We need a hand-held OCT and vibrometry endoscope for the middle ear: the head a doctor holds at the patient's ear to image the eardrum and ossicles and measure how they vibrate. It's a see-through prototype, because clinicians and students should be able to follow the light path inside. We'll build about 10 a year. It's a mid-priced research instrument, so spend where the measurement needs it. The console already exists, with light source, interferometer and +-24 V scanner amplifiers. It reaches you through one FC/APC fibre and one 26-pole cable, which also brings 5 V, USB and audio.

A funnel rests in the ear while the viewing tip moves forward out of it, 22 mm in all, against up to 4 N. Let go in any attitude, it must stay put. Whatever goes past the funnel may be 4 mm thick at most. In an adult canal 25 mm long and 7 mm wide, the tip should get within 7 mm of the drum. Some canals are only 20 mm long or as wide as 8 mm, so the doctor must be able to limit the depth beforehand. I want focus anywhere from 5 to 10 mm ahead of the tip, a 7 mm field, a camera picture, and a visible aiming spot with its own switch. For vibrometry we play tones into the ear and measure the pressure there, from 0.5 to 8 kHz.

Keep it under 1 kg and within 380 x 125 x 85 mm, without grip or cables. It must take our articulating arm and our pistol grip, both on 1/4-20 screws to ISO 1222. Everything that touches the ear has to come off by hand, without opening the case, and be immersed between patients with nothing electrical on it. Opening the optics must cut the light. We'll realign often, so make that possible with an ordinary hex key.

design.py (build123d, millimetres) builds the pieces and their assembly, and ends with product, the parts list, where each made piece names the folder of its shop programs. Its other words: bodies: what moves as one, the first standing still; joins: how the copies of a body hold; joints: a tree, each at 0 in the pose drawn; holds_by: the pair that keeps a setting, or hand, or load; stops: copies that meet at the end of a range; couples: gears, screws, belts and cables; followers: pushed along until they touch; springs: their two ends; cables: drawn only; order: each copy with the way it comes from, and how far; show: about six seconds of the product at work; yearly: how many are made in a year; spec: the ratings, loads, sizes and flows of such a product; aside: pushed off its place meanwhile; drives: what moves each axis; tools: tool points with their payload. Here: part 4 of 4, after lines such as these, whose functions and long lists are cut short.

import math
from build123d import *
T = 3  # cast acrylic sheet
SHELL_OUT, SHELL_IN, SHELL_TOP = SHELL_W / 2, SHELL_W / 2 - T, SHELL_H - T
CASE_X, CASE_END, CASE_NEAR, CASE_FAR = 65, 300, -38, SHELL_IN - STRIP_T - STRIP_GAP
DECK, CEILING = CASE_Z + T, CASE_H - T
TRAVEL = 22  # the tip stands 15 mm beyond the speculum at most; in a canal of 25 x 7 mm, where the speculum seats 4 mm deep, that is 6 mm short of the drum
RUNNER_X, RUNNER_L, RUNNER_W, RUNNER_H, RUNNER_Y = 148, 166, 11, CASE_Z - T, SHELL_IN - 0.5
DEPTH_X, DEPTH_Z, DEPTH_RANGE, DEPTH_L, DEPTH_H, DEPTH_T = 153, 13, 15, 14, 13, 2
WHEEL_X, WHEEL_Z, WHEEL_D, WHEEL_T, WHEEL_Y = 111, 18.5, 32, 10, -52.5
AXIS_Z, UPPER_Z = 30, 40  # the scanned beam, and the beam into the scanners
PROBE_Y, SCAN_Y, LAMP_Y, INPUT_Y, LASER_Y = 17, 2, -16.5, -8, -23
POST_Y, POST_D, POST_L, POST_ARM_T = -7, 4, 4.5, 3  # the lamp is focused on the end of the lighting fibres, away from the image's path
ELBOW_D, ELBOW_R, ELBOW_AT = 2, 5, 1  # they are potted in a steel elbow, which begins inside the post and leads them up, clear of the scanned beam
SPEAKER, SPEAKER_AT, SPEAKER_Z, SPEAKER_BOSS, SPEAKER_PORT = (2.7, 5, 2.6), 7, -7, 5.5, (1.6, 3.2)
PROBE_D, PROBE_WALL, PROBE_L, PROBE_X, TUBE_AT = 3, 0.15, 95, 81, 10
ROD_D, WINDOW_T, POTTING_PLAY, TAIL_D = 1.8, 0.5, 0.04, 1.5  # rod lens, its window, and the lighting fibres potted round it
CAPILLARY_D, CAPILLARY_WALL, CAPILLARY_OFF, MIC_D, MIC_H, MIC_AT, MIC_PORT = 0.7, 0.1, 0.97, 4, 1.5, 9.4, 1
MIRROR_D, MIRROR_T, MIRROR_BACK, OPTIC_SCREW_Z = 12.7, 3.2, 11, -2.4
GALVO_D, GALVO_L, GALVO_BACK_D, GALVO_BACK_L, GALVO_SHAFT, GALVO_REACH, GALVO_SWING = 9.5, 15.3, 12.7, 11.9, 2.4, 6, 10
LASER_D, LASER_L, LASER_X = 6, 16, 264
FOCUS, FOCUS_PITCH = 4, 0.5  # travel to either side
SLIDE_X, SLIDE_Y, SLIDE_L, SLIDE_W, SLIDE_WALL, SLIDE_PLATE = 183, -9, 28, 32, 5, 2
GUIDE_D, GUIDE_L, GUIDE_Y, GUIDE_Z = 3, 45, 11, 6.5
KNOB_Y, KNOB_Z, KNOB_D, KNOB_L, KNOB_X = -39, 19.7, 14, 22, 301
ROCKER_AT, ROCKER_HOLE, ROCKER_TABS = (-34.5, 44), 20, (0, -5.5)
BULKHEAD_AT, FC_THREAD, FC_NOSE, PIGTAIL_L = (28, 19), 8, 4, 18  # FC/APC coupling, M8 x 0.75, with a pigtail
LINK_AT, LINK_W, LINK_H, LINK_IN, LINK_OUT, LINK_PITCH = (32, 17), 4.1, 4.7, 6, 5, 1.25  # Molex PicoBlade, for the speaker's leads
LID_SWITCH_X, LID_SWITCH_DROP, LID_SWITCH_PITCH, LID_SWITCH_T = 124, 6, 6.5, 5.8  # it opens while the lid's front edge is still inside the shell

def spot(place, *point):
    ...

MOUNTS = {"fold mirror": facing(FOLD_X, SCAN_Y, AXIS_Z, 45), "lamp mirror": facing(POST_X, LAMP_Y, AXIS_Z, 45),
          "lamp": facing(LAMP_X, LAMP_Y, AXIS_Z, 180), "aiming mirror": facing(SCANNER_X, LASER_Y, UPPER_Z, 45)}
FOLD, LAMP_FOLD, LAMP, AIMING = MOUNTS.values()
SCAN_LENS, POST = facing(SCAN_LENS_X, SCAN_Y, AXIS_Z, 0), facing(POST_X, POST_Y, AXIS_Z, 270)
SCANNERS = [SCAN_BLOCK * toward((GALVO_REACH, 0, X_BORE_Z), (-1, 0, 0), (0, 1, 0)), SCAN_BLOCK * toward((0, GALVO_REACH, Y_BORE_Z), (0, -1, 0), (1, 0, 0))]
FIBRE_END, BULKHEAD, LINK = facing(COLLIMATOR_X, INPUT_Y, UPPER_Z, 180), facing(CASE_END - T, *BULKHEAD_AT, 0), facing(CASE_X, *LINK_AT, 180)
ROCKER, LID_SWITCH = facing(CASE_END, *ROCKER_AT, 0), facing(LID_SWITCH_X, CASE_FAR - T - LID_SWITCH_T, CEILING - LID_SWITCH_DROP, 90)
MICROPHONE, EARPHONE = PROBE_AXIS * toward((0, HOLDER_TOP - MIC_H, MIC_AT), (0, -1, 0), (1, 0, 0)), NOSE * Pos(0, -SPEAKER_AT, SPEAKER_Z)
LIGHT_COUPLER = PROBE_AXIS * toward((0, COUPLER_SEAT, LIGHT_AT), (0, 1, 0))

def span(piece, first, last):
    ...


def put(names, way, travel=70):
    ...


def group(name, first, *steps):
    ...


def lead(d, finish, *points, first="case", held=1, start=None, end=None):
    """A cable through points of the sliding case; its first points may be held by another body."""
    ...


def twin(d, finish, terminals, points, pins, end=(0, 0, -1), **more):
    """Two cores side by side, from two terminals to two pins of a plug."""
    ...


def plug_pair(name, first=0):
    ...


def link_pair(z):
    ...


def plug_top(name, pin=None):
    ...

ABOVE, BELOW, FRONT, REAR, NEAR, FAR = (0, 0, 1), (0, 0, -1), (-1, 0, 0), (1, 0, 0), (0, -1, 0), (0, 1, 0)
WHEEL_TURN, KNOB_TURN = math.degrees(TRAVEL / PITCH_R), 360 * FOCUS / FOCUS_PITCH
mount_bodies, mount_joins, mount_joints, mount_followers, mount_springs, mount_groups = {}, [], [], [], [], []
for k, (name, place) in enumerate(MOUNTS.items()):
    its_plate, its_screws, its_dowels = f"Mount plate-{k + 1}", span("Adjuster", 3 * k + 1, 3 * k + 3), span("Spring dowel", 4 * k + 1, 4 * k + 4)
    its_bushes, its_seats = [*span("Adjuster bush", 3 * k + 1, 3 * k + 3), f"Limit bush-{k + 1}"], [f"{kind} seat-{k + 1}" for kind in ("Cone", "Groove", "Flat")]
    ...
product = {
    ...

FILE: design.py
    "joints": [
        {"name": "thumbwheel", "type": "hinge", "on": "shell", "moves": "thumbwheel", "at": [WHEEL_X, -SHELL_OUT, WHEEL_Z], "axis": [0, 1, 0], "range": [0, WHEEL_TURN],
         "holds_by": ["Wheel wave washer-1", "Thrust washer-2"]},
        {"name": "advance", "type": "slide", "on": "shell", "moves": "case", "at": [RUNNER_X, 0, T], "axis": [-1, 0, 0], "range": [0, TRAVEL], "holds_by": ["Drag screw-1", "Runner-1"]},
        {"name": "depth stop", "type": "slide", "on": "shell", "moves": "depth stop", "at": [DEPTH_X, SHELL_IN, DEPTH_Z], "axis": [1, 0, 0], "range": [0, DEPTH_RANGE],
         "holds_by": ["Depth stop-1", "Shell far wall-1"]},
        {"name": "focus knob", "type": "hinge", "on": "case", "moves": "focus knob", "at": [CASE_END - T, KNOB_Y, KNOB_Z], "axis": [1, 0, 0], "range": [-KNOB_TURN, KNOB_TURN],
         "holds_by": ["Knob wave washer-1", "Focus barrel-1"]},
        # the slide moves the scan lens, and with it the focus from 4 to 12 mm ahead of the tip
        # the collimator's cell is tilted once, at alignment, so it has no joint
        {"name": "focus", "type": "slide", "on": "case", "moves": "focus slide", "at": [SLIDE_X, SLIDE_Y, DECK + GUIDE_Z], "axis": [-1, 0, 0], "range": [-FOCUS, FOCUS]},
        # the scanners' whole swing; 1.9 degrees to either side fill the rod's 8 mm field
        {"name": "scan X", "type": "hinge", "on": "case", "moves": "X mirror", "at": spot(SCANNERS[0], 0, 0, 0), "axis": [1, 0, 0], "range": [-GALVO_SWING, GALVO_SWING]},
        {"name": "scan Y", "type": "hinge", "on": "case", "moves": "Y mirror", "at": spot(SCANNERS[1], 0, 0, 0), "axis": [0, 1, 0], "range": [-GALVO_SWING, GALVO_SWING]},
        {"name": "laser switch", "type": "hinge", "on": "case", "moves": "rocker", "at": [CASE_END, *ROCKER_AT], "axis": [0, -1, 0], "range": [0, 20],
         "holds_by": ["Laser switch rocker-1", "Laser switch-1"]},
        *mount_joints,
    ],
    "stops": [*[{"joint": "advance", "at": end, "between": ["Deck-1", "Stop screw-1"]} for end in (0, TRAVEL)],
              *[{"joint": "depth stop", "at": end, "between": [stop, "Shell far wall-1"]} for end, stop in ((0, "Depth screw-1"), (DEPTH_RANGE, "Depth pin-1"))],
              *[{"joint": "focus", "at": end, "between": ["Focus nut-1", stop]} for end, stop in ((-FOCUS, "E-clip-1"), (FOCUS, "Spindle cap-1"))]],
    "couples": [{"follows": "advance", "drive": "thumbwheel", "ratio": TRAVEL / WHEEL_TURN, "between": ["Rack-1", "Pinion-1"]},
                {"follows": "focus", "drive": "focus knob", "ratio": FOCUS_PITCH / 360, "between": ["Focus nut-1", "Focus spindle-1"]}],
    "followers": mount_followers,
    "springs": mount_springs,
    # the motors' own ratings; in the closed case the console allows 0.9 mN m for long
    "drives": [{"joint": f"scan {axis}", "by": [f"Scanner body-{k}", f"Scanner rotor-{k}"], "rated": 0.0034, "peak": 0.018, "speed": 4000, "brake": False} for k, axis in ((1, "X"), (2, "Y"))],
    "tools": [{"on": "Probe tube-1", "at": [PROBE_X - PROBE_L, PROBE_Y, AXIS_Z], "payload_kg": 0}],
    # Supply: all rails come from the console's isolated medical supply through the 26-pin socket; its stop button cuts both scanners and both lasers.
    #   +-24 V, motors good for 1.85 A RMS and 10 A in 200 us steps: the console's two fused servo amplifiers; one shielded seven-core lead to each scanner's motor and position detector; the shields share a pin.
    #   The amplifiers are set to 0.5 A RMS, 0.45 W a scanner, which the block sheds in the closed case; a raster takes a tenth of that heat.
    #   5 V, 0.1 A: USB lead to the camera.
    #   5 V, 0.2 A: seven-way lead to the head board's fuse; from there the lamp (60 mA), the microphone's bias, and the lid switch.
    #   Behind the lid switch: the interlock line back to the console, which cuts the OCT source, and the rocker, which feeds the 3.3 V regulator of the aiming laser (20 mA).
    #   For aligning with the lid off, a service jumper on the head board bridges the lid switch.
    #   Audio, 0.5 V: the console's tone to the speaker and the microphone's signal back, through the head board; the speaker's pair runs on through the link in the case's front wall, and a loop to the collar takes up the advance.
    "cables": [
        lead(0.9, "white plastic", spot(FIBRE_END, 0, 0, 35), (139, -5, 45), (129, 9, 50), (136, 26, 52), (158, 34, 49), (205, 34.5, 32), (245, 29.5, 19.5), spot(BULKHEAD, 0, 0, -PIGTAIL_L),
             start=FRONT, end=REAR),  # bend-insensitive fibre
        lead(TAIL_D, "light grey plastic", spot(LIGHT_COUPLER, 0, 0, POST_L), (79.1, 15.6, 48), (85, 11.5, 54), (92.6, 6.2, 55.4), (99.7, 1.4, 51.7), (104.4, -1.9, 44.2),
             spot(POST, 0, ELBOW_R, ELBOW_AT - ELBOW_R), start=ABOVE, end=BELOW),  # the lamp's tail of fibres, 57 mm long, which stays in the case and stands in a free arch over the beam
        lead(2.5, "black rubber", (283.3, 2, 28), (283.3, 4.8, 21.3), (283.3, 11.5, 18.5), (283.3, 18, 21.3), (283.5, 20.5, 28), (285, 19, 38.8), start=BELOW, end=ABOVE),  # X scanner
        lead(2.5, "black rubber", (254, 31.3, 42), (256.5, 29.8, 48.3), (263, 26.8, 51.1), (273, 24.6, 49.5), (284, 24, 47), start=ABOVE, end=REAR),  # Y scanner
        lead(3, "black rubber", (132.2, 17, 27), (148, 17, 24), (170, 17, 20), (198, 17, 22), (222, 18, 37), (248, 18, 46), (284, 19.5, 45.5), start=REAR, end=REAR),  # camera
        lead(3, "black rubber", (284, 23, 42), (262, 23, 44), (236, 25, 43), (221, 26.5, 35), plug_top("console"), start=FRONT, end=BELOW),  # head board
        lead(1.6, "red plastic", spot(ROCKER, 0, ROCKER_TABS[0], -22), (271, -32, 47.5), (263, -23, 54.5), (242, 0, 56), (222, 22, 56), (200, 24, 46), plug_top("rocker", 0), start=FRONT, end=BELOW),  # to the rocker
        lead(1.6, "red plastic", spot(ROCKER, 0, ROCKER_TABS[1], -22), (264, -41, 42), (248, -44.5, 46), (235, -30, 45), (224, -9, 46), (205, -21.5, 48), (184, -17, 48), (177, 4, 48), (190, 20, 36),
             plug_top("rocker", 1), start=FRONT, end=BELOW),  # from the rocker
        *twin(0.8, "black plastic", [(LASER_X + LASER_L, LASER_Y + side, UPPER_Z) for side in (-1, 1)], [(284, -18, 45), (278, -13, 54), (255, -6, 55.5), (225, 13, 50), (207, 24, 36)], plug_pair("laser", 2), start=REAR),
        *twin(0.7, "black plastic", [spot(LAMP, side * 0.6, MIRROR_D / 2, 2.4) for side in (1, -1)], [(123.5, -17, 43), (130, -17, 49), (147, -16, 51.5), (162, -10, 48), (166, 8, 37), (164, 22, 31)],
              plug_pair("lamp"), first="lamp", start=ABOVE),
        *twin(0.8, "white plastic", [spot(LID_SWITCH, x, -5, LID_SWITCH_T / 2) for x in (-5.08, 0)], [(131, 34.8, 40), (148, 34.8, 36.5), (168, 33, 36), (181, 29, 32)], plug_pair("lid", 1), start=BELOW),
        *twin(0.7, "white plastic", [spot(MICROPHONE, side * 0.85, 0, -MIC_H - 0.2) for side in (1, -1)],
              [(71.6, 19, 42.5), (71.8, 25, 44), (72.2, 32, 40), (73, 34.8, 30), (78, 35, 21), (95, 34.8, 17.5), (118, 34.8, 15.5), (140, 35, 17), (164, 32, 29)], plug_pair("audio"), start=ABOVE),
        *twin(0.7, "white plastic", [spot(EARPHONE, side * 0.7, 0, -SPEAKER[1]) for side in (1, -1)], [(15.5, 21, 22.5), (13.5, 30, 19), (12.5, 38, 16), (18, 40.3, 15.5), (27, 39, 14), (52, 32.5, 15.5)],
              link_pair(LINK_OUT), first="shell", held=6, start=REAR, end=REAR),
        *twin(0.7, "white plastic", link_pair(-LINK_IN), [(95, 34.5, 14.5), (118, 34.8, 13.4), (142, 35, 14.5), (166, 35, 29)], plug_pair("audio", 2), start=REAR),
    ],
    "order": [
        {"put": ["Tray-1"]}, put("Shell front wall-1", FRONT),
        group("grip plate", "Grip plate-1", put(span("Grip socket", 1, 3), ABOVE)),
        group("near wall", "Shell near wall-1", put(["Plunger-1", "Plunger-2"], FAR)),
        group("depth stop", "Depth stop-1", put("Depth pin-1", FAR)),
        put("@near wall", NEAR), put("Shell far wall-1", FAR), put("@grip plate", BELOW), put("Drag bracket-1", NEAR), put(span("Gib", 1, 2), ABOVE), put(span("Gib screw", 1, 10), BELOW),
        put(["Guide strip-1", "Cable clip-4", "@depth stop"], NEAR, 20), put("Strip screw-1", NEAR, 20), put("Depth washer-1", FAR), put("Depth screw-1", FAR),
        put([*span("Corner block", 1, 4), "Step strip-1", *span("Hold-down tab", 1, 4)], ABOVE),
        group("collar", "Speculum collar-1", put(["Insert-9", "Insert-10", "Speaker-1"], REAR)),
        put("@collar", REAR, 40), put(span("Collar screw", 1, 2), FRONT),
        *mount_groups,
        group("rack", "Runner-1", put("Rack-1", ABOVE), put(span("Rack screw", 1, 2), BELOW)),
        group("far wall", "Case far wall-1", put(["Lid switch-1", *span("Cable clip", 1, 3)], NEAR), put(["Switch screw-1", "Switch screw-2"], FAR), put(["M2 nut-1", "M2 nut-2"], NEAR)),
        group("front lens", "Lens holder-1", put("Front achromat-1", FRONT)),
        group("lens tube", "Lens tube-1", put("Scan achromat-1", REAR)),
        group("camera", "Camera bracket-1", put(["Camera board-1", "Camera lens-1"], FRONT), put(["Camera screw-1", "Camera screw-2"], FRONT)),
        group("probe holder", "Probe holder-1", put(["Microphone-1", "Light coupler-1"], ABOVE), put(span("Holder pin", 1, 2), BELOW), put("Key pin-1", NEAR),
              put(["Probe detent-1", "Probe detent ball-1"], FAR), {"put": ["Dichroic-1"], "path": [[-0.9, -0.9, 0], [0, 0, 40]]}, put("Beam trap-1", ABOVE)),
        group("probe", "Probe tube-1", put("Probe ferrule-1", REAR), put("Light guide-1", REAR, 100), put("Rod lens-1", REAR, 100), put("Tip window-1", FRONT),
              put("Sound tube-1", FRONT, 100), put("Probe seal-2", REAR), put("Probe seal-1", REAR), put("Wax guard-2", ABOVE)),
        group("speculum", "Speculum-1", put("Wiper ring-1", REAR), put("Probe sleeve-1", REAR), put("O-ring-1", REAR), put("O-ring-2", REAR), put("Wax guard-1", BELOW)),
        group("laser", "Laser bracket-1", put("Aiming laser-1", REAR), put("Combiner-1", ABOVE)),
        group("X scanner", ["Scanner body-1", "Scanner rotor-1"], put("Scan mirror-1", FRONT)),
        group("Y scanner", ["Scanner body-2", "Scanner rotor-2"], put("Scan mirror-2", NEAR)),
        group("scanners", "Scanner block-1", put("@X scanner", REAR), put("@Y scanner", FAR), put("Clamp screw-1", NEAR),
              put("Clamp screw-2", ABOVE), put("@laser", NEAR), put(["Bracket screw-1", "Bracket screw-2"], NEAR)),
        group("carriage", "Focus carriage-1", put("Focus nut-1", REAR), put("Insert-5", ABOVE), put("@lens tube", FRONT), put("Optic screw-5", ABOVE)),
        group("cell", "Collimator cell-1", put("Collimator-1", FRONT), put("Cell wave washer-1", REAR)),
        group("focus slide", "Focus base-1", put(span("Insert", 6, 8), REAR), {"put": ["@carriage"], "path": [[0, 0, 7.5], [0, 60, 0]]}, put(["Guide rod-1", "Guide rod-2"], FRONT),
              put("@cell", FRONT), put(span("Cell screw", 1, 3), FRONT)),
        group("board", "Head board-1", put([*span("Two-pin plug", 1, 2), "Lid plug-1", "Laser plug-1", "Audio plug-1", "Console plug-1"], ABOVE)),
        group("case", "Deck-1", put("@rack", BELOW), put("Runner-2", BELOW), put(["Case near wall-1", "@far wall"], ABOVE), put(["Case front wall-1", "Case rear wall-1", "Notch wall-1"], ABOVE),
              put("Slant wall-1", ABOVE), put("Bay floor-1", ABOVE), put("Bay wall-1", NEAR), put(span("Corner block", 5, 7), ABOVE),
              {"put": ["Focus barrel-1"], "path": [[-18, 0, 0], [0, 0, 60]]}, put("Barrel nut-1", REAR), put("Fibre bulkhead-1", FRONT), put("Bulkhead nut-1", REAR),
              put("Console socket-1", REAR), put("Socket nut-1", FRONT, 15), put("Audio link-1", FRONT),
              put(span("Board screw", 1, 3), BELOW), put(span("Standoff", 1, 3), ABOVE), {"put": ["@board"], "path": [[0, 0, 5], [0, -6, 0], [0, 0, 60]]}, put(span("Board nut", 1, 3), ABOVE),
              put("@focus slide", ABOVE), put(span("Tapping screw", 13, 14), BELOW), put("Focus spindle-1", REAR), put("E-clip-1", ABOVE), put("Spindle cap-1", FRONT, 7),
              put("Knob wave washer-1", REAR), put("Focus knob-1", REAR), put("Knob set screw-1", BELOW), {"put": ["Fibre plug-1", "Fibre boot-1"], "path": [[-9, 0, 0], [0, 0, 60]]},
              put("Scanner riser-1", ABOVE), {"put": ["@scanners"], "path": [[0, 0, 1], [-6, 0, 0], [0, 0, 60]]}, put(span("Riser washer", 1, 2), BELOW), put(span("Riser screw", 1, 2), BELOW),
              put([*[f"@{name} mount" for name in MOUNTS], "@front lens", "@camera", "@probe holder"], ABOVE), put(span("Tapping screw", 1, 12), BELOW),
              {"put": ["Light post-1"], "path": [[0, 5, 0], [0, 0, 50]]},
              put(["Laser switch-1", "Laser switch rocker-1"], REAR), put("Case lid-1", ABOVE), put(span("Lid screw", 7, 9), ABOVE)),
        put("@case", REAR, 260), put("Stop screw-1", BELOW), put("Drag screw-1", NEAR),
        group("pinion", "Pinion-1", put("Thrust washer-1", NEAR), put("Wheel bush-1", NEAR), put("Thrust washer-2", NEAR)),
        put("@pinion", NEAR), put("Wheel wave washer-1", NEAR), put("Thumbwheel-1", NEAR), put("Wheel screw-1", NEAR),
        put("Front lid-1", ABOVE), put(span("Lid screw", 1, 4), ABOVE), put("Top ring-1", ABOVE),
        {"put": ["Shell lid-1"], "path": [[15, 0, 0], [0, 0, 30]]}, put(span("Lid screw", 5, 6), ABOVE),
        {**put("@probe", FRONT, 90), "aside": {"Probe detent ball-1": [0, 0.3, 0]}}, put("@speculum", FRONT),
    ],
    "show": [
        {"move": {"thumbwheel": WHEEL_TURN}, "seconds": 1.5},
        {"move": {"laser switch": 20}, "light": True, "seconds": 0.3},
        {"move": {"focus knob": KNOB_TURN, "aiming mirror pan": 500, "aiming mirror tip": -500}, "seconds": 1},
        {"move": {"scan X": -GALVO_SWING, "scan Y": -GALVO_SWING}, "seconds": 0.3},
        {"move": {"scan X": GALVO_SWING, "scan Y": -GALVO_SWING / 3}, "seconds": 0.4},
        {"move": {"scan X": -GALVO_SWING, "scan Y": GALVO_SWING / 3}, "seconds": 0.4},
        {"move": {"scan X": GALVO_SWING, "scan Y": GALVO_SWING}, "seconds": 0.4},
        {"move": {"scan X": 0, "scan Y": 0, "laser switch": 0}, "light": False, "seconds": 0.3},
        {"move": {"thumbwheel": 0, "focus knob": 0, "aiming mirror pan": 0, "aiming mirror tip": 0}, "seconds": 1.5},
    ],
    "spec": {
        "grams": 760,
        "volts": 5,  # the scanners have their own +-24 V from the console
        "mates": [["Grip socket-1", "1/4-20"], ["Grip socket-2", "1/4-20"]],
        "work": [{"drive": "thumbwheel", "by": "finger", "out": "advance", "travel": TRAVEL, "newtons": 4}, {"drive": "focus knob", "by": "finger", "out": "focus", "travel": 2 * FOCUS, "newtons": 2}],
    },
}
